**Background**
Print finishers cover printed sheets with a thin thermal film to protect them. Medium-sized shops still feed the sheets by hand and cut them apart afterwards. They need an automatic sheet-fed thermal film laminating machine: it takes sheets from a pile, bonds film to one side, separates them and stacks them again. One operator runs it.

**Goals**
- Sheets from 210 × 297 to 520 × 740 mm, as the presses deliver them, 170 to 350 g/m².
- At least 2,000 of the largest sheets an hour.
- Piles of 500 mm and 200 kg at both ends, raised and lowered by the machine.
- Film bonded at up to 115 °C and 30 N per mm of working width.
- Ready to run within 5 minutes of a cold start.
- Film rolls of up to 35 kg, changed by one person.
- All daily operation from one long side.

**Constraints**
- Film comes on cores of 76 mm bore.
- Floor length 3.4 m at most. The machine must pass a door 1.4 m wide and 2.1 m high.
- Mass up to 1,300 kg without paper and film.
- Supply: 380 V three-phase with neutral, behind 40 A fuses; shop air at 6 bar through a G1/4 connection.
- Two shifts a day in a dusty print hall at 15 to 35 °C.
- Guarding to EN 1010-1, electrical equipment to EN 60204-1.
- 120 machines a year, at a works cost of about 24,000 euros each.

## Design

**1. Turn the brief into loads**

- Speed: 2,000 × 0.74 m / 60 = 24.7 m/min.
- Heat, if 350 g/m² board warms right through from 20 to 115 °C: 0.214 m²/s × 0.35 kg/m² × 1.4 kJ/kg K × 95 K = 10 kW.
- Nip: 30 N/mm on a 570 mm face is 17.1 kN.
- Lift: I allow 225 kg of paper, plus about 60 kg for table and riser: 285 × 9.81 = 2.8 kN.

**2. Keep the board flat, in one line**

Feed pile, nip, separator and delivery pile stand in a row. Delivering under the feeder would save floor, but would bend stiff board round rollers. In line, two 740 mm sheets and 1,358 mm between the piles come to 2,838 mm, which fits 3.4 m.

Controls go on the near side. The drive chains, lift motors and switchgear go in a cabinet on the far side. The near side plate stops short, so the rear part of the feed pile is open to the operator.

**3. Hang every roller between two plates**

Two S235 side plates, 10 mm thick and 720 mm apart, stand on 90 × 40 mm box rails. Cast frames would need large patterns for only 120 machines a year; laser-cut plate serves the cost aim. Plates of 15 mm would add about 150 kg and use up the mass allowance. Each side is welded, stress relieved and only then bored, so welding can't move the bearing seats.

**4. Heat the shell, not a bath of oil**

The heated roller is a C45 tube, 240 mm outside and 215 mm inside, around a fixed 12 kW induction coil. Shell and end discs weigh about 53 kg: 53 × 0.49 × 95 / 12 = 206 s to 115 °C, before losses. Filling the shell with 22 litres of oil would take over 8 minutes at the same power. An 18 kW heater would raise the supply current from 31 to about 41 A, past the fuses.

At 40 rpm the surface runs at π × 0.24 × 40 = 30.2 m/min. The shell grows about 0.8 mm in length at 130 °C, so one end bearing floats.

**5. Press through levers**

Cylinders straight under the pressure roller would need 135 mm bore; the short ISO 21287 series ends at 100. So two 100 mm cylinders work on arms, 300 mm from the pivot, with the roller at 135 mm. At 6 bar they give 2 × 4.71 × 300/135 = 20.9 kN, or about 36 N/mm after the roller's weight. Each 20 mm arm sees about 37 MPa at the roller's bore. A 40 mm stroke opens the nip by 18 mm.

The pressure roller has 12 mm of silicone, which stands the heat and evens out the pressure.

**6. Lift one sheet at a time**

A suction head works at the pile's rear edge. Blowers loosen the top sheets, two suckers lift one, a foot holds down the rest, and two more suckers carry the sheet forward. One camshaft, driven by a servo, times all this and the rotary air valve.

A gantry would need a post on the loading side. Instead the head overhangs from two 32 mm bars on the far wall and slides to suit the sheet length. Its cheeks and arm are milled aluminium, because moulds don't pay at this volume.

A servo roller and a gate lay each sheet under the tail of the one before, so that film and sheets form one web.

**7. Tear the film instead of timing a knife**

A cross-cutting knife would have to hit every overlap. Here a wheel perforates the film near its edge before the nip. The pull roller holds the web taut through a slip clutch driven 1.9% ahead: 40 × 55/18 × π × 0.08 = 30.7 m/min. Burst rollers then run 26/15 times as fast, at 53 m/min, and snap each sheet off.

**8. Hang the tables on chains**

The table's underside sinks to 25 mm above the floor, which leaves no room for a scissor lift. Four 08B chains carry each table. The load's centre lies 265 mm behind the front pair, the rear pair only 160 mm. If the guide rollers took none of the tilt, each rear chain would see 2.8 × 265/160 / 2 = 2.3 kN, against a minimum breaking load of 17.8 kN. A 100:1 worm motor gives 118 N m / 0.0305 m = 3.9 kN, and has a brake.

The delivery lift is the feed lift turned round. It shares table, carriers, posts and motor type, which again serves the cost aim.

**9. Let one person change the film**

A shaft held at both ends would have to be lifted out with its roll. Mine is held at the far end only, so the roll slides on from the near side. It is 74 mm across, and air pushes lugs out against the core. A 400 N roll acting 328 mm from the first bearing's shoulder gives 131 N m, or 21 MPa in the 40 mm seat.

**10. Keep out hands and dust**

Sheets enter the nips under guards through 6 mm slots. The separator's clear lid is interlocked. Four stop buttons and the lid act on one safety relay, which also opens the nip. The switchgear has its own sealed compartment with filter fans, and the pump has a filter on each port.

**Making, at 120 a year**

- Frame: laser-cut plate and sawn tube, welded, then machined. Holes can be added without tooling.
- Cabinets: DC01 sheet, 1.2 mm thick but for the 2 mm deck, laser-cut, folded and powder-coated; bends need room for the brake's tools.
- Rollers: mostly turned from tube; the driven steel faces are ground and chromed, and rubber is cured on its core.
- Heated roller: finish-ground on its own bearing seats after assembly.
- Head: aluminium milled from plate and bar; cams in 16MnCr5 with hardened tracks.
- Web plates: folded stainless 304.
- Bought: motors, servos, pump, coil and generator, cylinders, valves, bearings, chains, sprockets, clutch, powder brake and controls.

**Assembly**

1. Weld, machine and paint both side frames; stand up the far one.
2. Add ties, pump, motor, nip, heated roller, web rollers and lift shafts.
3. Close with the near side; fit its bearings and screws.
4. Fit drive chains, lift motors, posts and tables.
5. Mount the film unit and the suction head.
6. Fit air units, switchgear, cabinets and consoles.
7. Lay cables and hoses, hang the door, test earthing and stops, close the panels.

**Check against the brief**

- Sheet sizes: met by the settings. The head takes lengths of 270 to 800 mm and the joggers widths of 176 to 590 mm; the back stop reaches both limits on its 565 mm rod.
- Sheet weights: to be tested.
- Output: 30.2 m/min gives 2,440 of the largest sheets an hour, before overlap. The speed is met. The heat isn't shown for the heaviest board: warmed right through, it takes 10 of the coil's 12 kW at 2,000 an hour, and 12.2 kW at full speed. The losses must be worked out to set its speed, and bonding at full speed is to be tested.
- Piles: height met, at least 593 mm for 500 at the feeder and more at the delivery. The lift drives are strong enough for 225 kg: 3.9 kN against 2.8. The tables reach 460 mm past their carriers, so their sag under a full pile is to be tested.
- Temperature: laid out for 130 °C; to be tested.
- Nip: met, about 36 N/mm at 6 bar; with a tenth lost to friction, 32 against 30.
- Warm-up: 3.4 minutes before losses; to be tested.
- Film rolls: the shaft carries 400 N, its 21 MPa being well under the 80 or so that steel stands in fatigue beneath a pressed ring, but one-person changing is missed without help. The shaft is 1,427 mm high, so one person needs a roll lifter, which isn't part of the machine. One that reaches in over the console must be supplied with each machine, and its price counted in the works cost.
- One-sided operation: missed. The controls are on the near side, but the delivered pile comes out at the machine's end. The main isolator's handle is on the far door, but it's for service and can be left on between shifts: heat, drives and pump are switched at the near console. The far pressure knob is also a long reach, 885 mm in from the near face. It's set once and locked, as the slip clutch sets the web's tension; whether one setting grips every board is to be tested. A question for the buyer: may the delivered pile leave at the end, since a side exit would mean a new near frame?
- Length: met, 3,035 mm. With the head set for the longest sheets, its hoses reach roughly 90 mm further.
- Door: met, 1,204 mm wide and 1,681 mm high, for 1,400 and 2,100. The slitter reaches about 1,850 mm as it swings over.
- Mass: specified as 1,000 kg, though the pieces add up to nearer 1,150 kg. Both are under 1,300, but the specification must be corrected; to be weighed.
- Supply: met, 31 of 40 A on the most loaded phase; G1/4 air inlet.
- Dust and hall temperature: to be tested.
- Two shifts a day, about 4,000 hours a year: not shown. Only the pressure roller's bearings are worked out, below; the other bearings, chains and cams must follow.
- Standards: to be assessed on the first machine.
- Cost: not costed; the parts must be priced before release. Laser-cut frames, the shared lift and bought drives serve it.

Trade-offs I accept:

- The heated roller comes out only with the near side frame drawn off.
- The pressure roller's 6208 bearings, rated at about 31 kN, last roughly 9,000 hours at full pressure and 16,000 at 30 N/mm. They are wearing parts.
- The overhung head will droop most at mid-bar. Its height screw corrects the height, but not the tilt across the pile. The bars' bending must be worked out; the amount is to be measured.
- The covered supply terminals and the isolator's lower ones stay live with the isolator off. I accept this only once the isolator's have a touch-proof cover too, which is still missing.

Open points, not yet in the model that follows:

- These hold up its release: terminal cover, roll lifter, the corrected mass in the specification, the sums for heat losses, droop, life and cost, and the buyer's answer on the delivered pile.

design.py (build123d, millimetres) builds the pieces and their assembly, and ends with product, the parts list, where each made piece names the folder of its shop programs. Part 1 of 10:

FILE: design.py
"""Automatic sheet-fed thermal film laminator, 540 mm.

Sheets run toward -x. x = 0 is the feeder end of the near cabinet, y = 0 the middle of the web.
In order: sizes, modelling helpers, pieces, fitting (places, bodies, joins and order), motion, wiring, assembly, product.
"""

import math
from contextlib import contextmanager

from build123d import *


X, Y, Z = Vector(1, 0, 0), Vector(0, 1, 0), Vector(0, 0, 1)
NEAR, FAR = SIDES = (-1, 1)
CUT = Mode.SUBTRACT


def polar(radius, degrees, centre=(0, 0)):
    return centre[0] + radius * math.cos(math.radians(degrees)), centre[1] + radius * math.sin(math.radians(degrees))


def circle_of(d, count, start=0, centre=(0, 0)):
    return [polar(d / 2, start + 360 * k / count, centre) for k in range(count)]


def grid(us, vs, centre=(0, 0)):
    return [(centre[0] + u, centre[1] + v) for u in us for v in vs]


def about(middle, width):
    return middle - width / 2, middle + width / 2


# ==================== Sizes ====================

# Fits and standard parts
RUN, PRESS, SEAT = 0.05, 0.05, 0.02  # off a shaft that runs or slides; onto one that is pressed in; off the seat of a bearing or pin
GRIP, LIGHT_PRESS, OVERSIZE = 0.01, 0.03, 0.04  # onto a shaft under a bearing (k5); the press fit of a thin rod; what a bought bush or spring pin has over its hole
SLIP = 0.01  # off a standing or lightly loaded axle under a bearing whose outer ring is pressed in (g6)
CLEAR = {3: 3.4, 4: 4.5, 5: 5.5, 6: 6.6, 8: 9, 10: 11, 12: 13.5}
PITCH = {3: 0.5, 4: 0.7, 5: 0.8, 6: 1, 8: 1.25, 10: 1.5, 12: 1.75, 16: 2, 20: 2.5, 22: 1.5}
CAP_HEAD = {3: 5.5, 4: 7, 5: 8.5, 6: 10, 8: 13, 10: 16, 12: 18}
SOCKET = {3: 2.5, 4: 3, 5: 4, 6: 5, 8: 6, 10: 8, 12: 10}
BUTTON_HEAD = {5: (9.5, 2.75), 6: (10.5, 3.3), 8: (14, 4.4)}
WASHERS = {8: (8.4, 16, 1.6)}
CAPTIVE_WASHER = (20, 2)  # of an M8 screw
SET_SCREW = (6, 6)  # ISO 4026: thread, length
SPACER = 12  # length of the M6 spacers
SENSOR_GAP = 2  # from a 4 mm inductive sensor to steel; half of it to bronze
FLANGE_NUTS = {12: (18, 26, 1.8)}  # DIN 6923: flats, flange, its thickness
THIN_NUTS = {12: 18, 20: 30}  # ISO 4035: flats
CLINCH = {5: (6.4, 8.7, 2)}  # shank, body, height
KEYS = {14: (5, 5, 3), 15: (5, 5, 3), 16: (5, 5, 3), 20: (6, 6, 3.5), 25: (8, 7, 4), 35: (10, 8, 5), 55: (16, 10, 6)}  # DIN 6885: width, height, depth in the shaft
BEARINGS = {"608": (8, 22, 7, 12.5), "6002": (15, 32, 9, 20.4), "6804": (20, 32, 7, 23.8),
            "6208": (40, 80, 18, 52.8), "6212": (60, 110, 22, 76)}  # bore, outside, width, inner ring's outside

# Frame
IN, PLATE = 360, 10  # the side plates' inner faces from the middle; their thickness
OUT = IN + PLATE
LEFT, RIGHT, TOP = -2150, 525, 1174  # delivery end, far wall's end, top of far wall and consoles
DECK = 930  # top of the near cabinet
MAIN_BAY, SMALL_BAY = (-730, 0), (LEFT, -1650)  # under the two consoles
MIDDLE_BAY = (SMALL_BAY[1], MAIN_BAY[0])
RAIL_Z, RAIL_W, RAIL_WALL = (48, 138), 40, 3
NIP_WINDOW = ((-625, -390), (230, 640))
WINDOWS = {NEAR: [((-1605, -770), (185, 740)), NIP_WINDOW], FAR: [((-1605, -880), (215, 630)), NIP_WINDOW]}  # for service and for slings
GUARD_LAP, HOSE_HOLE = 16, 32  # of the sheets that shut the windows
OUTRIGGER = (40, 110, 30)
JACK_FROM_END, JACK_LONG = 22, 200  # a jack screws 40 further out
JACKS_X, FEET_X = {NEAR: (-925,), FAR: (-1810, -925, 460)}, (-1665, -165)
TIE_D, TIES = 32, [(-420, 200), (-1610, 172), (-1060, 770)]
BED, BED_TOP = (40, 20), 177  # bars under motor and pump
WALLS = {"Feed wall": (-350, 768), "Delivery wall": (-1658, 854)}  # x of the face, top; the feed wall passes 5 under the feed roller
WALL_T, WALL_SCREWS_Z = 2, (260, 560)
FEED_SLOT = (-308, 831)  # the feed wall goes on round the feed roller as far as this edge, over which the sheets enter

# Cabinets, panels and consoles
SHEET, FLANGE, SEAM = 1.2, 25, 1
FLOOR, SKIRT = 157, 140  # top of the cabinets' floors; lower edge of their lips
FRONT, PANEL_Y, SILL_Y = -520, -555, -542  # near cabinet's face; its panels' faces; the same at the bottom
WAIST = 630  # lower edge of the middle panel, height of the pulls
BACK, BACK_PANEL_Y, FAR_END_Z = 550, 582, (FLOOR, TOP - SHEET)
FAR_BAY, FAR_PANELS = 1060, 2  # width and number of the far panels
DOOR_X = (LEFT + FAR_PANELS * FAR_BAY + 5, RIGHT)
DOOR_AXIS, DOOR_HINGES_Z, DOOR_OPEN = (DOOR_X[0] + 8, BACK_PANEL_Y - 9.5), (300, 1000), 100
PULL_CUT, PULL_RIM = (100, 32), (110, 42)
PULL_SPAN = {"Feeder panel": 345, "Delivery panel": 245}
PANEL_PATH = [(FRONT - 0.5, DECK - 20), (FRONT - 0.5, DECK), (PANEL_Y, DECK, 12), (PANEL_Y, WAIST - 50, 2500), (SILL_Y, FLOOR), (FRONT - 0.5, FLOOR)]
MIDDLE_PATH = [(FRONT + 25, DECK), (PANEL_Y, DECK, 12), (PANEL_Y, WAIST), (FRONT - 2, WAIST)]
FAR_PATH = [(BACK + 2.5, FLOOR), (BACK_PANEL_Y, FLOOR), (BACK_PANEL_Y, TOP + SHEET, 6), (BACK - 25, TOP + SHEET)]
DOOR_PATH = [(BACK + 2.5, FLOOR + 2), (BACK_PANEL_Y, FLOOR + 2), FAR_PATH[2], (BACK + 2.5, TOP + SHEET)]
SLOPE_FOOT, SLOPE_DEG = (-550, 1025), 53  # the consoles' sloping face
SLOPE_TOP_Y = SLOPE_FOOT[0] + (TOP - SLOPE_FOOT[1]) / math.tan(math.radians(SLOPE_DEG))
SLOPE = Pos(0, *SLOPE_FOOT) * Rot(SLOPE_DEG, 0, 0)  # x along the machine, y up the slope
CONSOLE_PATH = [(-OUT, TOP - 35), (-OUT, TOP), (SLOPE_TOP_Y, TOP, 12), SLOPE_FOOT, (SLOPE_FOOT[0], 983), (FRONT, 966), (FRONT, DECK)]
CONSOLE_SCREWS = grid((-2060, -1690, -690, -40), [TOP - 20])
END_SCREWS_Z, FAR_SCREWS_Z = (207, 795), (207, 600, 975)
NEAR_CABINET_SCREWS = grid((LEFT + 15, SMALL_BAY[1] + 15, MAIN_BAY[0] - 15, -15), END_SCREWS_Z)
FAR_FLOOR_SCREWS = grid((-1050, 49), [175])
FAR_END_SCREWS = grid([LEFT + 20], FAR_SCREWS_Z[::2]), grid([RIGHT - 20], FAR_SCREWS_Z)
FAR_CABINET_SCREWS = sum(FAR_END_SCREWS, FAR_FLOOR_SCREWS)
FAR_WALL_SPARES = [(-1877, 1160), (-1605, 1147), (-78, 157), (435, 930), (405, 1164)] + grid((280, 432), [1108])  # tapped for clips and accessories
KICK_INSET, KICK_SCREWS_Z = 42, (178, 588)  # screws of the dark panel
DECK_SCREWS = grid((-1480, -985), [FRONT + 10])
FAR_PANEL_SCREWS = {"roof": [(FAR_BAY / 2, BACK - 14)], "floor": grid((100, FAR_BAY - 100), [BACK + 14])}

# Controls: places on the slope (x, up), on the feeder end (y, z) and on the deck (x, y)
CONTROL_HOLE, LEGEND = 22.3, 0.8  # hole of a 22 mm device; thickness of the switch plates
SCREEN, SCREEN_SIZE, SCREEN_CUT = (-584, 96), (200, 140), (188, 128)
MAIN_LEGEND, SMALL_LEGEND, FEEDER_LEGEND = ((-423, -23), (25, 159)), ((-2040, -1688), (40, 155)), ((-507, -377), (656, 862))
COLUMNS, ROWS = [-362 + 60 * k for k in range(6)], (120, 60)
COUNTER = (COLUMNS[0] - 8, ROWS[0] - 2)
MAIN_CONTROLS = {**dict(zip(grid(COLUMNS[1:], ROWS[:1]), ("Black", "Black", "Green", "White lamp", "Green lamp"))),
                 **dict(zip(grid(COLUMNS, ROWS[1:]), ("Selector", "Black", "Black", "Red", "Stop", "Selector")))}
SMALL_CONTROLS = {(-1973, 79): "Dial", (-1889, 97): "Stop", (-1814, 72): "Selector", (-1790, 120): "Jogger regulator", (-1736, 99): "Gauge"}
FEEDER_CONTROLS = {(-472, 825): "Black", (-412, 825): "Black", (-442, 762): "Stop", (-442, 705): "Selector"}
DECK_CONTROLS = {(-1180, -470): "Regulator", (-1108, -470): "Regulator", (-1036, -470): "Regulator", (-1440, -470): "Black",
                 (-1385, -470): "Black", (-1440, -410): "Stop", (-1385, -410): "White lamp", (-830, -420): "Gauge"}

# Bought drive parts that several modules use
CHAIN_PITCH, CHAIN_ROLLER, CHAIN_PIN, CHAIN_INSIDE, CHAIN_WIDE, CHAIN_HIGH = 12.7, 8.5, 4.5, 7.75, 14.5, 11.8
TOOTH_W, HUB_END = 7.2, 24.4
CHAINS = {"08B": (CHAIN_PITCH, CHAIN_ROLLER, CHAIN_INSIDE, CHAIN_WIDE, CHAIN_HIGH, TOOTH_W),
          "16B": (25.4, 15.9, 17, 31.5, 21, 16.2)}  # ISO 606: pitch, roller, inside, width, height, a tooth's width
IDLER_SEAT, STUD_SLOT, STUD_THREAD, TAKE_UP = 9.2, 12.5, 18, 16  # half an idler's seat; its stud's slot, thread and travel
FLANGE_BOLTS, FLANGE_RING = 90, (2.3, 33.3)  # UCFL204
JOURNAL_Y, JOURNAL_END = OUT + FLANGE_RING[0], OUT + 36  # shoulder and end of a 20 mm journal
BUSH, SMALL_BUSH = (20, 26, 32, 3), (12, 18, 24, 3)  # flanged sintered bushes: bore, outside, flange, its thickness
SERVO_SPIGOT, SERVO_BOLTS, SERVO_SHAFT = 50, 70, 37  # planetary square 60
CYLINDERS = {100: (113.5, 117, 89, 10, 25, 10, 12, 50), 40: (54.5, 55, 38, 6, 12, 7, 8, 10), 20: (35.5, 47, 22, 5, 10, 6, 6, 10)}
# ISO 21287 by bore: square, length, hole square, their thread, rod, its stand-out, its thread, stroke
CYLINDER_OUT = {100: 40, 40: 8, 20: 0}
PORTS = {"M5": (5, 0.8, 4, 10, 4), "G1/8": (9.73, 0.907, 6, 14, 8), "G1/4": (13.16, 1.337, 7, 16, 8)}  # air fittings: thread, pitch, length, flats, tube

# Pile lifts. Their x counts from the lift shaft toward the table's free end; the delivery lift is the feed lift turned round.
LIFT_Z = 940
LIFTS = {"feed": (-215, LIFT_Z), "delivery": (-1745, LIFT_Z + 12 * CHAIN_PITCH)}
LIFT_WAY = {"feed": 1, "delivery": -1}
LIFT_DOWN, LIFT_UP = 550, {"feed": 52, "delivery": 252}  # the riser comes up to the suckers, the delivery table to the joggers
LIFT_TRIPS = {"feed": (8, 2), "delivery": (8, 4)}  # from the limit switches to the lower and upper stop pins
SWITCH_X, ZONE_SWITCH_Z = (68, 170), 162  # of the lower and the upper switches; the one that guards the feet
PILE_KG = 225  # 550 mm of the largest sheets
LIFT_TEETH, LOW_IDLER_Z, REAR_IDLER_X = 15, LIFT_Z - 67.5 * CHAIN_PITCH, 160
RAIL_BOSS_D, RAIL_BOSSES = 40, [(x, 78) for x, _ in LIFTS.values()]  # slotted, to take up the lift chains
LOOP_Y, STRAND_Y = 346.5, 320.5  # planes of the closed front chains and of the open rear ones
TABLE_X, TABLE_Y, TABLE_Z = (-53, 665), 321, (575, 585)
CARRIER_T, ANCHOR_X, ANCHOR_Z, ANCHOR_LONG = 8, 47, LIFT_Z - 20 * CHAIN_PITCH, 44
CHAIN_LUG_X, CHAIN_LUG_Y, CHAIN_LUG_Z = (160, 178, 204), 311, (617, 632)  # its tail, the carrier's edge and its end; its inner edge
CHAIN_BOLT_FOOT = 608  # screwed in or out, the bolt sets a rear chain by half a pitch either way
KEEPER_T, KEEPER_TONGUE, KEEPER_GAP, KEEPER_SINK = 47, 5, 1, 10  # the gap is to the chains' plates
KEEPER_SCREWS = [polar(46, angle) for angle in (125, 145)]
TAIL_LINKS = (28, 23)  # a rear chain's spare length hangs in a loop: links down from the sprocket, and up to the keeper
CARRIER_WINGS = (ANCHOR_Z + 40, CHAIN_LUG_Z[1])  # their upper edges
POST, POST_X, POST_Z, POST_SCREWS_Z = 30, 115, (10, 1020), (162, 520, 880)
POST_WALL, POST_TRACK, STOP_PIN_Y = 4, 29, 341  # both running faces of a post are milled, to this width
TRACK_D, TRACK_Z, TRACK_PLAY = 22, (610, 735), 0.4
TRACK_ROLLERS = grid(about(POST_X, POST_TRACK + TRACK_D + TRACK_PLAY), TRACK_Z)
SIDE_PAD, SIDE_PAD_D = (POST_X, 672), 20  # a nylon screw in each carrier, set up to the post, guides the table sideways
HOODS = {"feed": ((-145, 215), (937, 1027), 40), "delivery": ((-48, 385), (1040, 1142), 25)}  # x, z, radius
HOOD_POSTS_X = {"feed": (-110, 85), "delivery": (24, 262)}
HOOD_Y = 299
WORM_BOLTS, WORM_HUB = 150, (26, 138)  # worm box 063 with output flange
RISER_X, RISER_Y, RISER_DECK, BEARER, BEARERS_Y = (-268, 432), 312, 18, (75, 178), (-262, 0, 262)
BEARER_X = (-262, 394)
RISER_SCREWS = grid((-200, 330), BEARERS_Y)
PILE_FRONT, PILE_REAR, PILE_HALF, PILE_TOP = -300, 188, 152, 832

# Pile guides and their crank
STRIP, STRIP_Z = (5, 40), (10, PILE_TOP + 2)
STRIP_RAMP, SIDE_GUIDE_TOP = 3, PILE_TOP + 15  # only the sheet that the suckers carry climbs the strips' ramp
GUIDE_BLOCK, STRIP_SCREW_SPAN, SIDE_GUIDE_SCREWS_Y = (40, 56, 30), 40, -28
GUIDE_X = PILE_FRONT - STRIP[0] - GUIDE_BLOCK[0] / 2
GUIDE_RODS, GUIDE_SCREW = [(GUIDE_X, 315), (GUIDE_X, 700)], (GUIDE_X, 425)
NUT_BAR_Y, NUT_THREAD, NUT_BAR_SCREWS = (70, 212), 30, 13  # the strips' screws pass over the guide screw
FIXED_STRIPS_Y, MOVING_STRIP_Y, SIDE_GUIDE_Y = (-210, -75), 85, 225
SIDE_GUIDE_RANGE = (FIXED_STRIPS_Y[1] + STRIP[1] - MOVING_STRIP_Y, 45)
CRANK_Y, CRANK_BUSH_D, CRANK_DEG, CRANK_R = -455, 20, 142, 40
CRANK_SCREW = (CRANK_R, 0, 85)  # in the end of the handle
BEVEL_BOLTS = 74

# Heated roller, nip and main drive
HOT, HOT_D = (-535, 930), 240
HOT_BORE, FACE = 217, 600
HOT_BOLTS, HOT_DISC, HOT_NECK, HOT_BEARING_Y = 228, 8, 72, 356
HOT_HUB_D, HOT_HUB = 130, 18  # on the discs' inner faces, to take the journals' bending
HOT_BEVEL = 6  # a journal is welded into this bevel inside its disc, and with a fillet of 8 mm throat outside
SHROUD_Y = (FACE / 2 + 3, 345)  # the bands that cover the screw heads on the roller's ends
HOT_HOUSING_D, HOT_HOUSING_BOLTS, HOT_HOUSING_END = 130, 156, OUT + 8
HOT_SPIGOT, HOT_FLANGE, HOT_CAP, HOT_FLOAT = 68, 180, 7, (0.4, 3)  # the idle bearing floats: the shell grows 0.8 at 130 C
CIRCLIP = (57, 2, 2.15)  # DIN 471, shaft 60: groove, thickness, the groove's width
COIL_TUBE_D, COIL_END_D, COIL_ARM_Y, COIL_STAY = 30, 28, 480, (HOT[0] - 133, HOT[1])
LEAD_SLOT, LEAD_SLOT_Y, LEAD_CHANNEL = 18, (219, 261), (42, 185)  # the tube's slot and its centres; depth and start of the channel in the coil's former
PRESSURE_D, PRESSURE_CORE, PRESSURE_FACE, PRESSURE_HUB = 200, (176, 160), 570, (162, 24)
PRESSURE = (HOT[0], HOT[1] - (HOT_D + PRESSURE_D) / 2)
NIP_PIVOT, RAM, RAM_Y, NIP_ARM_T = (-400, 690), (-700, 690), 302, 20
NIP_ARM_Y, PIVOT_BUSH = about(RAM_Y, NIP_ARM_T), (35, 44)  # each arm lies over its cylinder; the bush's bore and outside
EYE_D, EYE_HIGH, EYE_SCREW_Y = 50, 45, 17  # the fork on a nip cylinder's rod
BEAM = (120, 20)
BEAM_TOP = RAM[1] - EYE_HIGH - CYLINDERS[100][1] - CYLINDERS[100][5] - CYLINDER_OUT[100]
BEAM_SCREWS_X, BEAM_DOWELS_X = (-16, 16), (0,)
BEAM_SCREWS, BEAM_DOWELS = [grid(xs, [BEAM_TOP - BEAM[1] / 2], (RAM[0], 0)) for xs in (BEAM_SCREWS_X, BEAM_DOWELS_X)]
MOTOR, MOTOR_Y, MOTOR_FEET, PUMP_X = (-780, BED_TOP + 115), 355, 135, -1250
MOTOR_FEET_Y, MOTOR_FOOT, PUMP_FEET_Y = (MOTOR_Y - 30, MOTOR_Y - 195), 15, (-110, 110)
BEDS_X = about(MOTOR[0], MOTOR_FEET) + about(PUMP_X, MOTOR_FEET)
BED_SCREWS = grid(BEDS_X, [BED_TOP - BED[1] / 2])
MAIN_TEETH, PULL_TEETH, BURST_TEETH = (19, 19), (55, 18), (26, 15)  # driver, driven; the pull roller's clutch runs 1.9% ahead of the web
PULL_IDLERS = [(-1335, 880), (-1240, 688)]  # they lay the chain's outside on the pull roller, which turns against the heated one
MAIN_IDLER, MAIN_IDLER_TEETH, BURST_IDLER = (-793, 620), 12, (-1365, 726)  # inside their chains, as they stand with new ones
TAKE_UPS = [(MAIN_IDLER, 180, 56), (PULL_IDLERS[1], 270, TAKE_UP), (BURST_IDLER, 270, TAKE_UP)]  # idler, way and length of its slot
MAIN_CHAIN_Y = BURST_CHAIN_Y = 416
PULL_CHAIN_Y = 447
HOT_KEY_Y = (MAIN_CHAIN_Y + PULL_CHAIN_Y) / 2 + 8
CLUTCH_SLEEVE, CLUTCH_D, CLUTCH_Y, CLUTCH_PIN_Y = 35, 70, (473, 485, 520), 512  # y of its drum, of the friction face and of the hub's end

# Feed, decurler and separator
FEED_ROLLER, FEED_D, WHEEL_D = (-340, 798), 50, 60
LANES = (-190, -60, 60, 190)  # y of gate fingers, exit belts and their wheels
FEED_WHEELS_Y = (-265, -90, 90, 265)
WHEEL_RIM, WHEEL_W, WHEEL_HUB, WHEEL_SCREW_Y = 50, 16, (45, 22), 15
GATE_SHAFT, BURST_SHAFT = (-395, 778), (-1520, 880)
ROCK_LEVER, ROCK_Y, BURST_ARM_Y, CLEVIS_HIGH, SHELF_T = 60, -400, 345, 22, 16
GUIDE_ROLLER_D, GUIDE_ROLLER_FACE = 45, 580
WEB_ROLLERS, DECURLER, DECURL_HANDLE_Y = [(-740, 833), (-900, 853)], (-820, 838), -312
DECURL_CLAMP_SCREWS = grid(about(0, 44), [0], DECURLER)
PULL_X = -1230
BURST_X, LOWER_Z, PULL_D, PULL_BORE, UPPER_CORE = -1440, 790, 80, 66, 60
UPPER_Z = LOWER_Z + PULL_D
EXIT_ROLLER, BELT, BELT_GROOVE = (-1615, 835), (30, 1.2), 2.5
BURST_CORE = 72  # under its rubber, in whose grooves the belts run
FEED_WHEELS = (FEED_ROLLER[0], FEED_ROLLER[1] + (FEED_D + WHEEL_D) / 2)
EXIT_WHEELS = (EXIT_ROLLER[0], EXIT_ROLLER[1] + (GUIDE_ROLLER_D + WHEEL_D) / 2 + BELT[1])
BLOCK_GUIDES = [FEED_WHEELS, (PULL_X, UPPER_Z), EXIT_WHEELS]
BLOCK, BLOCK_T, BLOCK_LIFT, BLOCK_GUIDE_W, BLOCK_GUIDE_TOP = 36, 20, 8, 68, 62
BLOCK_SEAT, BLOCK_SPRING = 14, 24  # the spring's seat above the axle; its fitted length
BLOCK_GUIDE_SCREWS = ((-26, 26), (20,))
WEB_PLATES = {"Feed plate": ((-465, -369), 822), "Web plate": ((-1415, -935), 829.5)}  # x, top
APRON_X, APRON_Z, APRON_FLANGES = (-915, -835, -580), 803, (-820, -640)  # the web plate's ramp and its edge, 2 from the pressure roller
SENSOR_BAR, SKEW_BAR, LID_HINGE, LID_REST = CROSS_BARS = [(-393, 915), (-1300, 875), (-990, 908), (-1497, 914)]
NIP_SLOT = 6  # the sheets pass under a guard into each nip
HOT_GUARD, PULL_GUARD = [(x, top + NIP_SLOT) for x, (_, top) in zip((-411, PULL_X + 46), WEB_PLATES.values())]
NIP_GUARD_HIGH = {HOT_GUARD: 106, PULL_GUARD: 86}
ROLLER_SENSORS_Y, SENSOR_NOSE = about(0, 560), 18  # the two contact probes ride on the bare shell, beside the widest film
SHEET_SENSORS_Y = (225, -20)
FEED_PLATE_LIPS = (12, 22)  # folded down along its front and rear edges
RIB, RIBS_X = (90, 22), (-1320, -1115)  # channels under the web plate, on both sides of the pull roller; the first bears the skew wheel
FEED_GUARD_T, FEED_GUARD_X, FEED_GUARD_TOP, FEED_GUARD_ENDS = 4, -301, 936, (848, 894)  # thickness, face, top, z of its end flanges
FEED_GUARD_PATH = [(FEED_SLOT[0], FEED_SLOT[1] + NIP_SLOT), (FEED_GUARD_X, 841), (FEED_GUARD_X, 901), (-336, FEED_GUARD_TOP), (-386, FEED_GUARD_TOP)]
FEED_GUARD_SCREWS = grid([FEED_GUARD_X + 11], (857, 885))
PILE_SWITCH_Z, PILE_SWITCH_SCREWS_Y, PILE_SWITCH_SOCKET = 866, (18, 74), (10, 62, 28)  # the limit switch over the pile's front edge
PILE_SWITCH_ROLLER = (-22, PILE_TOP + 4 + 9)  # y and z; it hangs 4 over the pile and trips 5 higher
LIGHT_SHEET, GUARD_Y = 1.5, IN - 4  # thickness of the aluminium guards; half a guard's width beside its flanges
TRAY_X, TRAY_Z = (WALLS["Delivery wall"][0] + 3, PULL_GUARD[0]), 742
TRAY_SCREWS = grid((-1545, TRAY_X[1] + 18), [TRAY_Z + 14])
ROLLER_HOOD_PATH = [(-535, 1059), (-553, 1078), (-625, 1078), (-683, 1000), (-683, 817), (-670, 822)]  # all but its lip
ROLLER_HOOD_TABS = ((-620, -558), (850, 900))  # x of those on its top, z of those on its back
ROLLER_HOOD_SCREWS = [(sum(ROLLER_HOOD_TABS[0]) / 2, ROLLER_HOOD_PATH[1][1] + 13), (ROLLER_HOOD_PATH[3][0] - 13, sum(ROLLER_HOOD_TABS[1]) / 2)]
EXIT_SLOT, EXIT_GUARD_SHELF = 8, ((-1575, -1511), 908)  # over the delivery wall; x and top of the guard's low end
EXIT_GUARD_SCREWS = grid((-1558, -1522), [EXIT_GUARD_SHELF[1] + 10])
SKEW_Y, SKEW_DEG, SKEW_REACH, SKEW_D = 135, -12, 50, 50  # it runs 25 inside the perforated edge, and steers it outward
SKEW_HOLDER_Y, SKEW_LIFT, SENSOR_CLAMP_W = (-30, 46), 30, 22
SKEW_HUB, SKEW_ARM_T, SKEW_BRIDGE = (16, 20, 17), 22, (18, 25)  # the arm's hub, from the bar's middle; z of the holder's bridge over it
SENSOR_REACH, WEB_SENSOR_Y = 26, 0  # from a bar to the sensor in its clamp; the one on the skew bar times the burst nip
SKEW_WHEEL = Rot(0, 0, SKEW_DEG) * Pos(-SKEW_REACH, -13, WEB_PLATES["Web plate"][1] + SKEW_D / 2 - SKEW_BAR[1])  # on its arm
SKEW_SEAT = (-33, 5, -3)  # of the spring that presses the wheel on the web with 37 N
LID_X, LID_Y, LID_Z, LID_OPEN = (-1510, -974), IN - 2, (924, 930), 100
LID_SCREWS_Y = (331, 348)  # the hinges run between the side plates
LID_NOTCH_X, LID_NOTCH_Y = (-68, 38), 32  # from a pressure knob, which the lid swings past
LID_STOP = polar(math.hypot(80, 27), math.degrees(math.atan2(27, -80)) - LID_OPEN, LID_HINGE)
LID_SWITCH, LID_ACTUATOR_Y, ACTUATOR = (-1382, 909), 322, (25, 10)  # the actuator's diameter and thickness
LID_SWITCH_SCREWS = grid(about(0, 22), [0], LID_SWITCH)

# Delivery
SENSOR_RAIL, END_TIE, JOG_BAR = (-1680, 1062), (-2105, 1003), (-1965, 990)
SENSOR_RAIL_SCREWS, END_TIE_SCREWS = grid(about(0, 16), [0], SENSOR_RAIL), grid([0], about(0, 20), END_TIE)
DELIVERY_SENSORS_Y, SENSOR_STEM = (-277, 27), 48
JOGGER_Y, JOG_DROP = 270, 32
JOGGER_RANGE, JOGGER_T, BACK_STOP_T = (-182, 25), 5, 4
STOP_ROD_X, STOP_ROD_Z, BACK_STOP_X, BACK_STOP_REACH = (-2510, -1945), 960, -2130, 70

# Film unwind, slitter and perforator
FILM, STAND_R, STAND_Y, STAND_FOOT = (-735, 1427), 73, 340, 1040
STAND_SCREWS = grid(about(FILM[0], 90), (1060, 1120))
UNWIND_Y, UNWIND_D, UNWIND_BOLTS = (326, 445), 100, 122
UNWIND_BEARINGS_Y = (UNWIND_Y[0] + 2, UNWIND_Y[1] - 18)
BRAKE_D, BRAKE_W, BRAKE_BOLTS, BRAKE_FLANGE = 120, 42, 90, 16
COVER_END, COVER_SCREW = 508, (379, 1250)
AIR_SHAFT_D, AIR_SHAFT_BORE, AIR_SHAFT_Y, NOSE_Y, SPIGOT = 74, 60, (-272, 315), -316, 30  # for 76.2 mm cores
SPIGOT_SCREW_R, BLADDER_STEM = AIR_SHAFT_D / 2 - 1, 16
LUG, LUG_LIFT, LUG_ROWS, BLADDER_D = (10, 195), 3, {"Twin lug strip": (-130, 180), "Single lug strip": (25,)}, 47
LUG_LEAF, LUG_LEAVES = (10, 50, 0.4), {"Twin lug strip": (25,), "Single lug strip": (-105, 155)}  # return springs
LUG_BASE = math.sqrt((AIR_SHAFT_BORE / 2) ** 2 - 9 ** 2) - LUG_LIFT
UPRIGHT_X, UPRIGHT_W, UPRIGHT_Y, UPRIGHT_FOOT = -452, 50, 345, 1120
UPRIGHT_SCREWS = grid(about(UPRIGHT_X, 28), [1149])
UPRIGHT_SPIGOT = (15, 12)  # on both ends of the tool bar and of the rollers' axles: it enters the upright
UPRIGHT_TOE, UPRIGHT_SPARES = -555, [(UPRIGHT_X, 1240), (-526, 1149)]  # the foot runs toward the unwind
FILM_ROLLERS, FILM_ROLLER_SHIFT = grid([UPRIGHT_X], (1355, 1188)), 12
SPREAD_LEAD, SPREAD_GROOVE = 40, (1, 0.5)  # the upper roller's grooves: lead; width and depth
SPREAD_RUN_OUT = (2, 0.8)  # the ring in which they meet
TOOL_BAR, TOOL_BAR_D, TOOL_HUB_D, TOOL_HUB_W, TOOL_ARM_T = (UPRIGHT_X, 1527), 28, 80, 32, 12
TOOL_HUB_Y = {"slitter": -144, "perforator": 38}
TOOL_HEAD = {"slitter": (-263, 120), "perforator": (-200, 108)}  # from the tool bar
TOOL_LEVER = {"slitter": 180, "perforator": 40}  # where the clamp lever's handle stands
TOOL_SWING = {"slitter": (-30, 120), "perforator": (-48, 120)}  # down onto an empty core; back, to load a roll
TOOL_FLOAT, TOOL_PINS_D, GUARD_MOUTH = 45, 56, 107  # an arm is free to rise on its hub, and rides on the roll by its weight
BLADE_D, BLADE_BEVEL, BOSS_D, BOSS_LONG, GUARD_D = 56, (3, 0.95), 46, 62, 68
TOOL_BEARINGS = (TOOL_ARM_T + 2, BOSS_LONG - 7)  # along the boss, clear of its pressed spigot
SLITTER_SCREWS = [(-146, 86), (-113, 75), (-86, 66)]
TRIM_KNOB, STAY_FOOT = (-45, 33), (-108, 40)

# Suction head. Its own x and z count from the camshaft.
HEAD_BAR_D, HEAD_BAR_X, HEAD_BARS = 32, (-329, 509), grid([305], (1141, 1071))
BAR_BLOCK_W, BAR_BLOCK_Y, BAR_BLOCK_Z, BAR_SEAT = 28, 262, (1036, 1176), 12
BAR_BLOCKS_X = (HEAD_BAR_X[0] + BAR_SEAT - BAR_BLOCK_W / 2, HEAD_BAR_X[1] - BAR_SEAT + BAR_BLOCK_W / 2)
BAR_BLOCK_SCREWS_Z = (1056, 1156)
BAR_RECESS, BAR_BLOCK_EDGE = (32, 2), 1.5  # round the heads of the bars' screws; the chamfer round both faces
BAR_BLOCK_SCREWS = grid(BAR_BLOCKS_X, BAR_BLOCK_SCREWS_Z)
CARRIAGE, CARRIAGE_CAP, CARRIAGE_FORWARD = ((36, 176), (265, 350), (1038, 1178)), 6, 218
CARRIAGE_CAP_SCREWS = grid((274, 341), (1050, 1092, 1150))
ARM_X, ARM_FOOT = (35, 95), 1100
ARM_SCREWS, ARM_SCREW_SINK = grid((50, 80), (1111, 1168)), 75
HEAD_POST, POST_CAP, COLUMN_X, GUIDE_PIN_X, HEIGHT_KNOB_Z = ((30, 100), (-24, 35), (1085, 1199)), 6, 55, 88, 1318
POST_CAP_SCREWS = grid((38, 92), [27])
CAM, CHEEK_Y, CHEEK_X, CHEEK_Z, ROOF_T = (103, 971), (35, 45), (-83, 123), (-53, 91), 16
HEAD_RISE, HEAD_SINK = HEAD_POST[2][0] - CAM[1] - CHEEK_Z[1], 4  # the knob sets the head, and with it the pile, up or down
ROOF_SCREWS = grid((-72, 100), [CHEEK_Z[1] - ROOF_T / 2])
HEAD_COVER_PATH, HEAD_COVER_SCREWS = [(161, -54), (161, 58), (126, CHEEK_Z[1] + SHEET), (34, CHEEK_Z[1] + SHEET)], grid((80, 110), [66])
VALVE_D, VALVE_BORE, VALVE_END, VALVE_BOLTS, HANDWHEEL_END = 66, 40, -125, 54, -143
VALVE_SPIGOT = (45, 2)  # it centres the body on the camshaft's bearing
CHEEK_SPARES = grid((-32, -2), [-46])  # tapped holes under the valve
VALVE_INLETS_Y, VALVE_SENSOR_Y, VALVE_INLET_DEG = (-62, -92), -115, 145  # vacuum, blast
VALVE_OUTLETS = [(-56, 90), (-72, 90), (-92, 90), (-103, 200)]  # y and angle: forward suckers, lifting suckers, blowers; the foot's
VALVE_FACES, VALVE_PLUGS_Y = (0, 45, 90, VALVE_INLET_DEG, 200), (-70, -90, -110)  # the angles of the body's flats; drillings in the second
VALVE_VENT_D, VALVE_VENTS = 4, grid((-56, -72), [-45])  # they let air into the forward and the lifting suckers, which drop the sheet
COCKS, COCK_PLUG, COCK_HIGH = ("suction cock", "blast cock"), (8, 15), 24  # on the second and third outlets; diameter and height of the plug; top of the body
# Timing, in degrees of the camshaft. Blowers: -5 to 80. Lifting suckers: suck from -8 to 130, rise from 23 to 112, sink from 238 to 327.
# Foot: off the pile from 19 to 131, blows from 104 to 185. Forward suckers: suck from 117 to 255, advance from 102 to 280.
VALVE_FLATS = [(-56, 10, 40, 11), (-56, 10, 85, 11), (-69, 10, 165, 11), (-69, 10, 210, 11),  # y, width, angle, radius
               (-90, 10, 210, 12), (-102, 10, 40, 12), (VALVE_SENSOR_Y, 12, 85, 15)]
SERVO_MOUNT_END = 90
CAM_BASE, CAM_FLANK, CAM_HUB_D, CAM_PIN = 22, 80, 28, CHAIN_PIN  # from the camshaft to a follower at rest; radius of the flanks; hub and its cross pin
THROW, ECCENTRIC_D, STRAP_Y, LEVER_Y = 12, 44, (-32, -24), (-21, -13)
ECCENTRIC, ECCENTRIC_HUB = polar(THROW, 100), (STRAP_Y[1] + 2, -10)
FORWARD_PIVOT, STRAP_PIN, FORWARD_PIN = (-52, 62), (-52, 0), (-52, -75)
SLIDE_RODS, SLIDE_ROD_X, ROD_BLOCK_SCREWS = grid((-22, 22), [-100]), (-128, 28), grid([14], (-51, -66))
LIFTER_X, LIFTER_STROKE, LIFTER_RODS_Y, YOKE_Z = 60, 20, (-22, 22), (CAM_BASE, CAM_BASE + 9.8)  # the yoke is ground from 10
LIFTER_GUIDE_Z, LIFTER_FOOT_Z, LIFTER_GUIDE_SCREWS = (-40, 20), (-94, -68), grid([75], (-30, 10))
LINEAR_BUSH = (10, 19, 55)  # LM10LUU: rod, outside, length
LIFTER_RODS_Z = -26  # the middle of the rods, which are those of the forward slide
LIFTER_SEAT, LIFTER_SPRING = (0, 23, 29), 51  # the return spring stands on the yoke, over the cam; its length
FEELER_PIVOT, FEELER_LIFT = (-28, 62), 8  # the toe steps 24 back and 14 up
FEELER_LASH = 1.5  # the cam falls this far clear, so that the foot stands on the pile and follows it 2.7 down
# A cam: radii of base, top and nose; radius and angle of the ramp that takes up the lash; the angles between which it dwells; y of track and hub
CAMS = {"Feeler cam": ((CAM_BASE - FEELER_LASH, CAM_BASE + FEELER_LIFT, 10), (30, 32), (75, 75), (-4, 4), (4, 14)),
        "Lifter cam": ((CAM_BASE, CAM_BASE + LIFTER_STROKE, 16), None, (202, 328), (24, 34), (14, 24))}
CAM_PINS_Y = {"Eccentric": sum(ECCENTRIC_HUB) / 2, **{name: sum(cam[-1]) / 2 for name, cam in CAMS.items()}}
FEELER_SEAT, FEELER_SPRING = (14, 62), 25  # of its return spring; the spring's length
FEELER_LEG, FEELER_T, FEELER_SOLE = (94, 106), 8, PILE_TOP - CAM[1]
PILE_SENSOR = (FEELER_LEG[0] - 0.3, -30)  # the leg's edge passes its axis, and calls for lift, when the pile is 0.4 low
FOOT_HOSE, NOZZLE_Z = (111, -12), (FEELER_SOLE + 1, FEELER_SOLE + 33)  # where the hose comes down to the foot; its nozzle
FOOT_GUIDE, FOOT_GUIDE_D = (108, -11), 18  # the bore in the roof through which that hose slides
TIE_HOLE, ROOF_TIE, CHEEK_TIES = CLEAR[5], (-76, 10), {NEAR: [(-76, 63)], FAR: [(-65, 39), (-52, 45)]}  # a cable tie goes through two holes, or one and round the front edge
NOZZLE_Y, NOZZLE_SCREW = (FOOT_HOSE[1] - 8, FEELER_T / 2), (sum(FEELER_LEG) / 2, NOZZLE_Z[1] - 10)
SUCKER_DROP = 56  # from a sucker tube to the cups' lips
SUCKERS = {"forward": ((FORWARD_PIN[0] - 30, -71), 84, 110), "lifter": ((LIFTER_X + 14, PILE_TOP + SUCKER_DROP - CAM[1]), 70, 88)}  # tube (x, z), y of the cups, of its ends
SUCKER_REACH = {"forward": 28, "lifter": 14}  # from the tube to a cup: the forward ones trail it, the lifting ones lead
REAR_BAR, REAR_BAR_END, BLOWER_Y, STEADIER_Y, STEADIER_FOOT = (109, -70), 255, 115, 175, (-64, -47)
REAR_BAR_SEAT, GUIDE_PIN_SEAT = 12 - RUN - LIGHT_PRESS, 10 - RUN - LIGHT_PRESS  # bored to grip the ground bars
BLOWER_DROP, BLOWER_HIGH = 58, 28  # from the rear bar to a blower; its tail is in line with its jets, at the top of the pile
BLOWER_PORT, BLOWER_TAIL = (38, -9, -12), (8, 14)  # where its hose tail stands; diameter and length
BLOWER_FLOAT, BLOWER_STEM, BLOWER_PIN = 19, 12, (6, -34)  # the riser lifts a blower under the last sheets; a pin on the stem's flat keeps it
STRIPPER = (33, 12, 0.2)  # a leaf over the pile's rear edge, which flicks a second sheet off the lifted one
MANIFOLD_X, MANIFOLD_HIGH, GALLERIES_X = (38, 94), 18, (48, 66, 84)
FOOT_HOSE_WAY = [[(26, -98, 946), (12, -58, 988)], [(12, -22, 1082), (-2, 15, 1135), (19, 57, 1215), (87, 63, 1263), (165, 32, 1232), (211, -9, 1150)]]  # to its tie, and on from it
BUNDLE_WAY = [(88, 428, 1305), (57, 405, 1380), (-62, 255, 1392), (-112, 160, 1345), (-123, 20, 1222), (-80, -50, 1107)]  # the arch, from its first tie to its last
MANIFOLD_HOSES = [[(55, -62, 1090), (0, -70, 1165), (25, -60, 1250), (105, -40, 1275), (155, -15, 1205)],  # from the rotary valve
                  [(119, -84, 1155), (192, -100, 1231), (234, -30, 1270), (190, 34, 1224), (164, 21, 1154)],
                  [(133, -108, 1140), (207, -102, 1216), (252, -23, 1262), (206, 38, 1215), (183, 25, 1149)]]
HEAD_HOSES_CUT = {"foot": [146, 685], "feed 1": [605], "feed 2": [600], "feed 3": [590], "near forward": [590], "near lifter": [535], "near blower": [475],
                  "far forward": [635, 360], "far lifter": [405], "far blower": [485]}  # from end or hold to the next
SUCKER_HOSES = {  # from the manifold to forward suckers, lifting suckers and blower
    NEAR: [[(83, -93, 1076), (-92, 3, 1024), (-73, -139, 962), (-8, -200, 910)],
           [(120, -125, 1066), (65, -205, 1010), (62, -225, 930), (115, -195, 878)],
           [(203, -87, 1057), (275, -138, 998), (352, -159, 929), (344, -121, 861)]],
    FAR: [[(135, 80, 1115), (118, 68, 1210), (49, 56, 1270), (-30, 62, 1221), (-16, 56, 1120)],
          [(176, 105, 1076), (186, 180, 1035), (186, 200, 960), (180, 165, 900)],
          [(270, 110, 1050), (335, 160, 985), (350, 170, 900), (325, 140, 848)]]}
FAR_FORWARD_LOOP = [(58, 58, 978), (54, 205, 985), (32, 205, 898)]  # from that hose's tie on, behind the lift shaft

# Services
CONDUIT, CONDUIT_R, CONDUIT_NECK, CONDUIT_BORE = (-1958, -495), 77, 28, 23
CONDUIT_DROP = FLOOR - SHEET - CONDUIT_R - 24  # from the floor sheet to the centre of its bend
HOSE_BULKHEADS, CUFF = grid((75, 115), [430]), (25.4, 18.9, 42)  # the end of a large hose on its fitting: outside, bore, length
HOSE_TAIL, ELBOW_DROP, ELBOW_TURNS = 34, 30, (21, 42)  # a tail inside its hose; the elbows' axes under the roof, turned to pass each other
AIR_INLET, MAINS_GLAND = (-1715, -440), (400, 465)
HEAD_GLAND, BRAKE_GROMMET = (93, 392), (FILM[0], 472)  # in the far roof
CABLE_HOLES = {FAR: {"feed": (SENSOR_BAR[0], 942), "delivery": (-1645, 1090), "lid": (-1458, 914)},
               NEAR: {"joggers": (-1905, 1020), "web": (SKEW_BAR[0], 897)}}  # bushed, in the side plates
CABLE_HOLE = COIL_TUBE_D - 10  # one size of bush fits these holes and the coil tube
AIR_SET, VALVE_ISLAND = (-1870, 420), (-1990, 640)
AIR_SET_PORTS, VALVES_X = [(-47, -36, 5), (87, -36, 5)], {"joggers": -39, "burst nip": -13, "gate": 13, "nip": 39}
PRESSURE_SWITCH = (-33, -36, 60)  # the top of the one on the air set's outlet
EARTH_POINTS = {"frame": (320, OUT, 208), "far cabinet": (330, 410, FLOOR), "door": (120, BACK_PANEL_Y - SHEET, 420),
                "main console": (-SHEET, -450, 965), "small console": (LEFT + SHEET, -450, 965)}
EARTH_STUD, EARTH_LUG = (10, 12), 1  # diameter and length of a tapped stud; the ring lug under a screw's head
AIR_SET_SCREWS, VALVE_ISLAND_SCREWS = grid(about(0, 60), [62], AIR_SET), grid(about(0, 140), [0], VALVE_ISLAND)
PUMP_FEET, PUMP_MOUNT = grid(BEDS_X[2:], PUMP_FEET_Y), 30
PUMP_PORTS, PUMP_FACE = grid(about(0, 160), [205]), 90  # suction and blast; the y of their mouths
PIPE_THREADS = {"G1/2": (20.96, 1.814, 12), "G3/4": (26.44, 1.814, 14)}  # ISO 228: diameter, pitch, length

FILTER_D, FILTER_CAN, FILTER_HEAD, FILTER_FLATS = 88, (12, 132), 172, 46  # along its axis, from the pump
RELIEF_SEAT = (0, -FILTER_FLATS / 2, 154)
GUARD_HOSES = [(PUMP_X + x, BED_TOP + PUMP_MOUNT + z) for x, z in PUMP_PORTS]
BACKPLATE, BACKPLATE_T = ((-24, 493), (230, 1050)), 5
BACKPLATE_Y = OUT + SPACER + BACKPLATE_T
BACKPLATE_SCREWS = grid((12, 468), (242, 1038))
RAILS_Z, DUCTS_Z, RAIL_LONG, RAIL_SCREWS_X = (970, 800, 310), (880, 715, 390), 450, (-215, 215)
DUCT, DUCT_WALL, DUCT_PITCH, DUCT_SLOT = (30, 100), 2, 20, 16  # width and depth; a 4/6 comb with every second finger broken out
RISERS_X, RISER_Z = {"control": BACKPLATE[0][0] + DUCT[0] / 2, "power": BACKPLATE[0][1] - DUCT[0] / 2}, (DUCTS_Z[0] + DUCTS_Z[-1]) / 2  # the upright ducts
DUCT_RIVET = 5
RAIL_GEAR = {"Circuit breaker": (53.4, 85, 73.5), "Power supply": (40, 125, 118.5), "Safety relay": (22.5, 100, 120.5), "Contactor": (45, 85, 102.5),
             "Controller": (110, 100, 90), "Brake amplifier": (45, 90, 90), "Terminal strip": (425, 60, 85),
             "Isolator": (35, 68, 63.5)}  # width, height, depth
RAIL_ROWS = [["Power supply", "Safety relay", "Brake amplifier"] + ["Circuit breaker"] * 5 + ["Isolator"], ["Controller"] + ["Contactor"] * 7,
             ["Terminal strip"]]  # 24 V at the left, mains at the right
POLE, STRIP_SHIFT = 17.8, -7.5  # the breakers' pitch; the strip keeps clear of the levelling screw's way in
PLATE_GEAR = {"Inverter": ((72, 143, 158), [253, 170]), "Servo drive": ((40, 168, 170), [102, 50]),
              "Induction generator": ((160, 220, 170), [380])}  # size, x
PLATE_GEAR_Z = 530
DOOR_LOCK, DOOR_VENTS, VENT_CUT = (470, 715), [(130, 300), (210, 1075)], 124
ISOLATOR_SHAFT = (6, BACK_PANEL_Y - 4)  # its square; the y of its end, in the handle on the door
PARTITION_X, SEAL_W = LEFT + FAR_PANELS * FAR_BAY, 12  # partition and door seal shut the switchgear in

# What holds the wiring. None of it is in sight from outside
ROD, TIE_BAR, TIE_BAR_R, TIE_BAR_FOOT = 6, (440, 14), 9, (12, 2)  # steel rod that bundles are tied to; length, stand-off, bend radius and upset feet of a bar of it
TIE_SLOT, TIE_BRIDGES, TIE_PITCH = (8, 3), {"thin": 14, "thick": 28}, 145  # a cable tie goes through two such slots in a sheet, so far apart that the bundle lies between their edges; from tie to tie
ENTRY_CUT, ENTRY_PORTS = (112, 36), [(-43, 14), (-17, 27), (14, 27), (41, 17)]  # of a cable entry frame; each port's place along it, and bore
LOWER_ENTRY, UPPER_ENTRY, GUARD_ENTRY = (482, 185), (467, TOP - ELBOW_DROP), (-950, 270)  # (y, z) in the partition; (x, z) in the pump window's guard
FLOOR_LANES = {lane: LOWER_ENTRY[0] + along for lane, (along, _) in zip(("switches", "control", "motors", "coil"), ENTRY_PORTS)}  # y of the bundles on the far floor
FLOOR_TIES_X = {lane: [start - TIE_PITCH * k for k in range(count)] for lane, start, count in zip(FLOOR_LANES, (-175, -160, -175), (11, 4, 9))}
NEAR_FLOOR_TIES = grid([-1000 - 140 * k for k in range(5)] + [-1745], [-405])
ROOF_BARS_X, ROOF_BARS_Y = (-420, -1120), 420
BAY_BARS = {"drives": (452, 480), "switchgear": (500, 640)}  # y and z of the tie bars on both faces of the partition
FLOOR_BAR, DOOR_BAR = (215, 515), (45, 690)  # middles of those on the switchgear's floor (x, y) and on the door (x, z)
END_BAR, CONSOLE_BAR = (-470, 520), (-280, 950)  # and of those on the delivery end (y, z) and in the main console (x, z)
FAR_POST_TIES, HOSE_BAR_Z = grid([-14], (400, 545, 950)), 710  # slots on the drive side of the partition, below and above the lift motor; the bar in the middle post
GUARD_TIES = {"delivery lift": grid([-1570], (330, 455, 580)), "feed servo": grid([-415], [310 + TIE_PITCH * k for k in range(2)])}  # on the window guards
FEED_GUARD_TIES = grid([-352], (160, 45, -90, -200))
NEAR_ROD, FAR_ROD = (-500, 770), (BACK - 15, 1112)  # y and z of the lacing rods along both cabinets
LEFT_POST_WAYS, POST_ENTRY = {"air": (-472, 765), "cables": (NEAR_FLOOR_TIES[0][1], 177)}, (-470, 800)  # grommets in the left near post; a cable entry in the right one
POST_TIES = grid([-440], [360 + TIE_PITCH * k for k in range(2)])  # up the right one
CABLES = {"mains": ("5G10 flexible supply cable", 18), "main motor": ("4G1.5 screened motor cable", 8.5), "pump": ("4G1.5 cable", 7.6),
          "lift": ("4G1 screened motor cable", 7.6), "lift brake": ("4x0.75 cable", 6.2), "servo": ("6x0.75 screened hybrid servo flex cable", 9),
          "sensor": ("3x0.34 PUR sensor flex cable", 4.7), "pair": ("2x0.5 PUR cable", 4.8),
          "probe": ("4x0.34 screened PTFE cable with a type K pair", 4.2), "thermocouple": ("2x0.22 screened PTFE type K cable", 3),
          "lid": ("4x0.34 PUR cable", 4.8), "five": ("5x0.34 PUR cable", 5.4),
          "encoder": ("5x0.34 screened cable", 6), "data": ("3x0.25 screened twisted cable", 4.6), "signal": ("3x0.14 screened twisted cable", 3.6),
          "main console": ("18x0.5 control cable", 10.7), "station": ("10x0.5 control cable", 8.4), "small console": ("10x0.34 screened cable", 7.6),
          "tube": ("PU hose 8x5.5 blue", 8), "small tube": ("PU hose 4x2.5 black", 4), "hose": ("PVC wire-helix hose 25x19 black", 25), "head hose": ("rubber hose 11x7 black", 11)}
WIRES = {0.5: 1.72, 0.75: 2.33, 1.5: 2.99, 2.5: 3.65, 6: 4.78, 10: 6.1}  # mm2, and the diameter of such a single core
GLAND_LONG, BOX_WALL = 20, 3  # of the motors' terminal boxes
MOTOR_GLANDS = {"Main motor": [((-52.5, -312, 105), -X, "main motor")], "Feeder pump": [((50, -220, 238), X, "pump")],
                "Lift motor": [((153, 209, 104), Y, "lift"), ((153, 209, 60), Y, "lift brake")]}  # foot, way out and cable, on the motor
BOARD_DEPTH = 50  # from a gland's foot to the terminal board
ENCODER_SOCKET, SERVO_SOCKET, ISLAND_SOCKET = (-41, -545, -11), (0, -39, -145), (70, -20, 18)  # their mouths, on the unit


# ==================== Modelling helpers ====================

PLANES = {"x": Plane.YZ, "y": Plane.XZ, "z": Plane.XY}  # sketches are in (y, z), (x, z) and (x, y)
AXES = {"x": X, "y": Y, "z": Z}


def on(at, way=Z, x=None):
    """A place at a point, with its own z along way."""
    way = Vector(way)
    return Location(Plane(at, x or (Y if abs(way.X) > 0.01 else X), way))


def at_x(x, points):
    return [(x, y, z) for y, z in points]


def at_y(y, points):
    return [(x, y, z) for x, z in points]


def at_z(z, points):
    return [(x, y, z) for x, y in points]


def outline(corners):
    """A sketch inside corners (u, v) or (u, v, radius)."""
    points, turns, edges = [Vector(*c[:2]) for c in corners], [], []
    for k, (point, corner) in enumerate(zip(points, corners)):
        radius = corner[2] if len(corner) > 2 else 0
        if not radius:
            turns.append([point])
            continue
        back, ahead = (points[k - 1] - point).normalized(), (points[(k + 1) % len(points)] - point).normalized()
        half = math.acos(back.dot(ahead)) / 2
        reach, rise = radius / math.tan(half), radius / math.sin(half) - radius
        turns.append([point + back * reach, point + (back + ahead).normalized() * rise, point + ahead * reach])
    for turn, following in zip(turns, turns[1:] + turns[:1]):
        if len(turn) == 3:
            edges.append(Edge.make_three_point_arc(*turn))
        if (following[0] - turn[-1]).length > 1e-6:
            edges.append(Edge.make_line(turn[-1], following[0]))
    return Face(Wire(edges))


def oblong(us, vs, radius=0):
    return outline([(us[0], vs[0], radius), (us[1], vs[0], radius), (us[1], vs[1], radius), (us[0], vs[1], radius)])


def wraps(circles):
    """For circles (u, v, radius) taken anticlockwise: the angles at which a band round them meets and leaves each."""
    leaves = []
    for a, b in zip(circles, circles[1:] + circles[:1]):
        leaves.append(math.degrees(math.atan2(b[1] - a[1], b[0] - a[0]) - math.acos(round((a[2] - b[2]) / math.dist(a[:2], b[:2]), 14))))
    return [(leaves[k - 1], leaves[k - 1] + (leave - leaves[k - 1]) % 360) for k, leave in enumerate(leaves)]


def link(*circles):
    """A sketch round circles (u, v, radius), taken anticlockwise."""
    arcs = [[polar(c[2], angle, c) for angle in (a, (a + b) / 2, b)] for c, (a, b) in zip(circles, wraps(circles))]
    edges = []
    for arc, following in zip(arcs, arcs[1:] + arcs[:1]):
        edges.append(Edge.make_three_point_arc(*arc))
        if math.dist(arc[-1], following[0]) > 1e-6:
            edges.append(Edge.make_line(arc[-1], following[0]))
    return Face(Wire(edges))


def arc_slot(radius, start, end, width):
    """A sketch of a slot that curves round the origin, between two angles."""
    outer, inner = [[polar(r, angle) for angle in (start, (start + end) / 2, end)] for r in about(radius, -width)]
    tips = [polar(width / 2, angle + turn, polar(radius, angle)) for angle, turn in ((start, -90), (end, 90))]
    arcs = outer, (outer[-1], tips[1], inner[-1]), inner[::-1], (inner[0], tips[0], outer[0])
    return Face(Wire([Edge.make_three_point_arc(*arc) for arc in arcs]))


def sheet_faces(path, t, radius=None):
    """Both faces of a folded sheet's section. The metal lies left of the path; a corner's third number is its own inside radius."""
    points = [Vector(*p[:2]) for p in path]
    lefts = [Z.cross(b - a).normalized() for a, b in zip(points, points[1:])]
    this, other = [], []
    for k, (point, corner) in enumerate(zip(points, path)):
        before, after = lefts[max(k - 1, 0)], lefts[min(k, len(lefts) - 1)]
        across = point + (before + after) * (t / (1 + before.dot(after)))
        inside, turn = corner[2] if len(corner) > 2 else radius or t, before.cross(after).Z
        radii = (0, 0) if abs(turn) < 1e-9 else (inside + t, inside) if turn > 0 else (inside, inside + t)
        this.append((point.X, point.Y, radii[0]))
        other.append((across.X, across.Y, radii[1]))
    return this, other


def folded(path, t, radius=None):
    this, other = sheet_faces(path, t, radius)
    return outline(this + other[::-1])


def slab(sketch, axis, span, mode=Mode.ADD):
    """Extrudes a sketch along an axis, over span."""
    extrude(Pos(AXES[axis] * min(span)) * (PLANES[axis] * sketch), amount=abs(span[1] - span[0]), dir=AXES[axis], mode=mode)


def block(xs, ys, zs, mode=Mode.ADD):
    with Locations((sum(xs) / 2, sum(ys) / 2, sum(zs) / 2)):
        Box(abs(xs[1] - xs[0]), abs(ys[1] - ys[0]), abs(zs[1] - zs[0]), mode=mode)


def rods(d, starts, way, length, mode=Mode.ADD):
    with Locations(*[on(start, way) for start in starts]):
        Cylinder(d / 2, length, align=(Align.CENTER, Align.CENTER, Align.MIN), mode=mode)


def holes(d, mouths, way, depth):
    rods(d, mouths, way, depth, CUT)


def counterbores(m, mouths, way, depth, sink=None):
    holes(CLEAR[m], mouths, way, depth)
    holes(CAP_HEAD[m] + (1.5 if m == 5 else 1 if m < 8 else 2), mouths, way, sink or m)


def countersinks(m, mouths, way, depth, below=0):
    """below: how far the heads lie under a curved face."""
    holes(CLEAR[m], mouths, way, depth)
    with Locations(*[on(mouth, way) * Pos(0, 0, -below) for mouth in mouths]):
        Cone(1.12 * m + below, m / 2, 0.62 * m + below, align=(Align.CENTER, Align.CENTER, Align.MIN), mode=CUT)


def turned(profile, mode=Mode.ADD):
    """Revolves corners (radius, z) about z."""
    revolve(Plane.XZ * outline(profile), Axis.Z, mode=mode)


def stepped(start, steps, bore=0, edge=0.5):
    """A shaft or bush along z from start: steps are (diameter, z at which it ends); both ends are chamfered."""
    profile, z = [], start
    for d, end in steps:
        profile += [(d / 2, z), (d / 2, end)]
        z = end
    foot, head = profile[0][0], profile[-1][0]
    if edge:
        profile = [(foot - edge, start), (foot, start + edge), *profile[1:-1], (head, z - edge), (head - edge, z)]
    turned([(bore / 2, start), *profile, (bore / 2, z)])


def hexagon(flats):
    return outline(circle_of(flats / math.cos(math.pi / 6), 6))


def spanner_flats(across, span):
    """Two flats, toward +y and -y, on a shaft along z."""
    for side in SIDES:
        block(about(0, 2 * across), (side * across / 2, side * across), span, CUT)


def key_seat(d, middle, length):
    """A closed keyway on the +x side of a shaft along z."""
    width, _, depth = KEYS[d]
    slab(link((0, middle - (length - width) / 2, width / 2), (0, middle + (length - width) / 2, width / 2)), "x", (d / 2 - depth, d / 2 + 1), CUT)


def keyway(d, span):
    """A keyway on the +x side of a bore along z."""
    width, height, depth = KEYS[d]
    block((0, d / 2 + height - depth + 0.3), about(0, width), span, CUT)
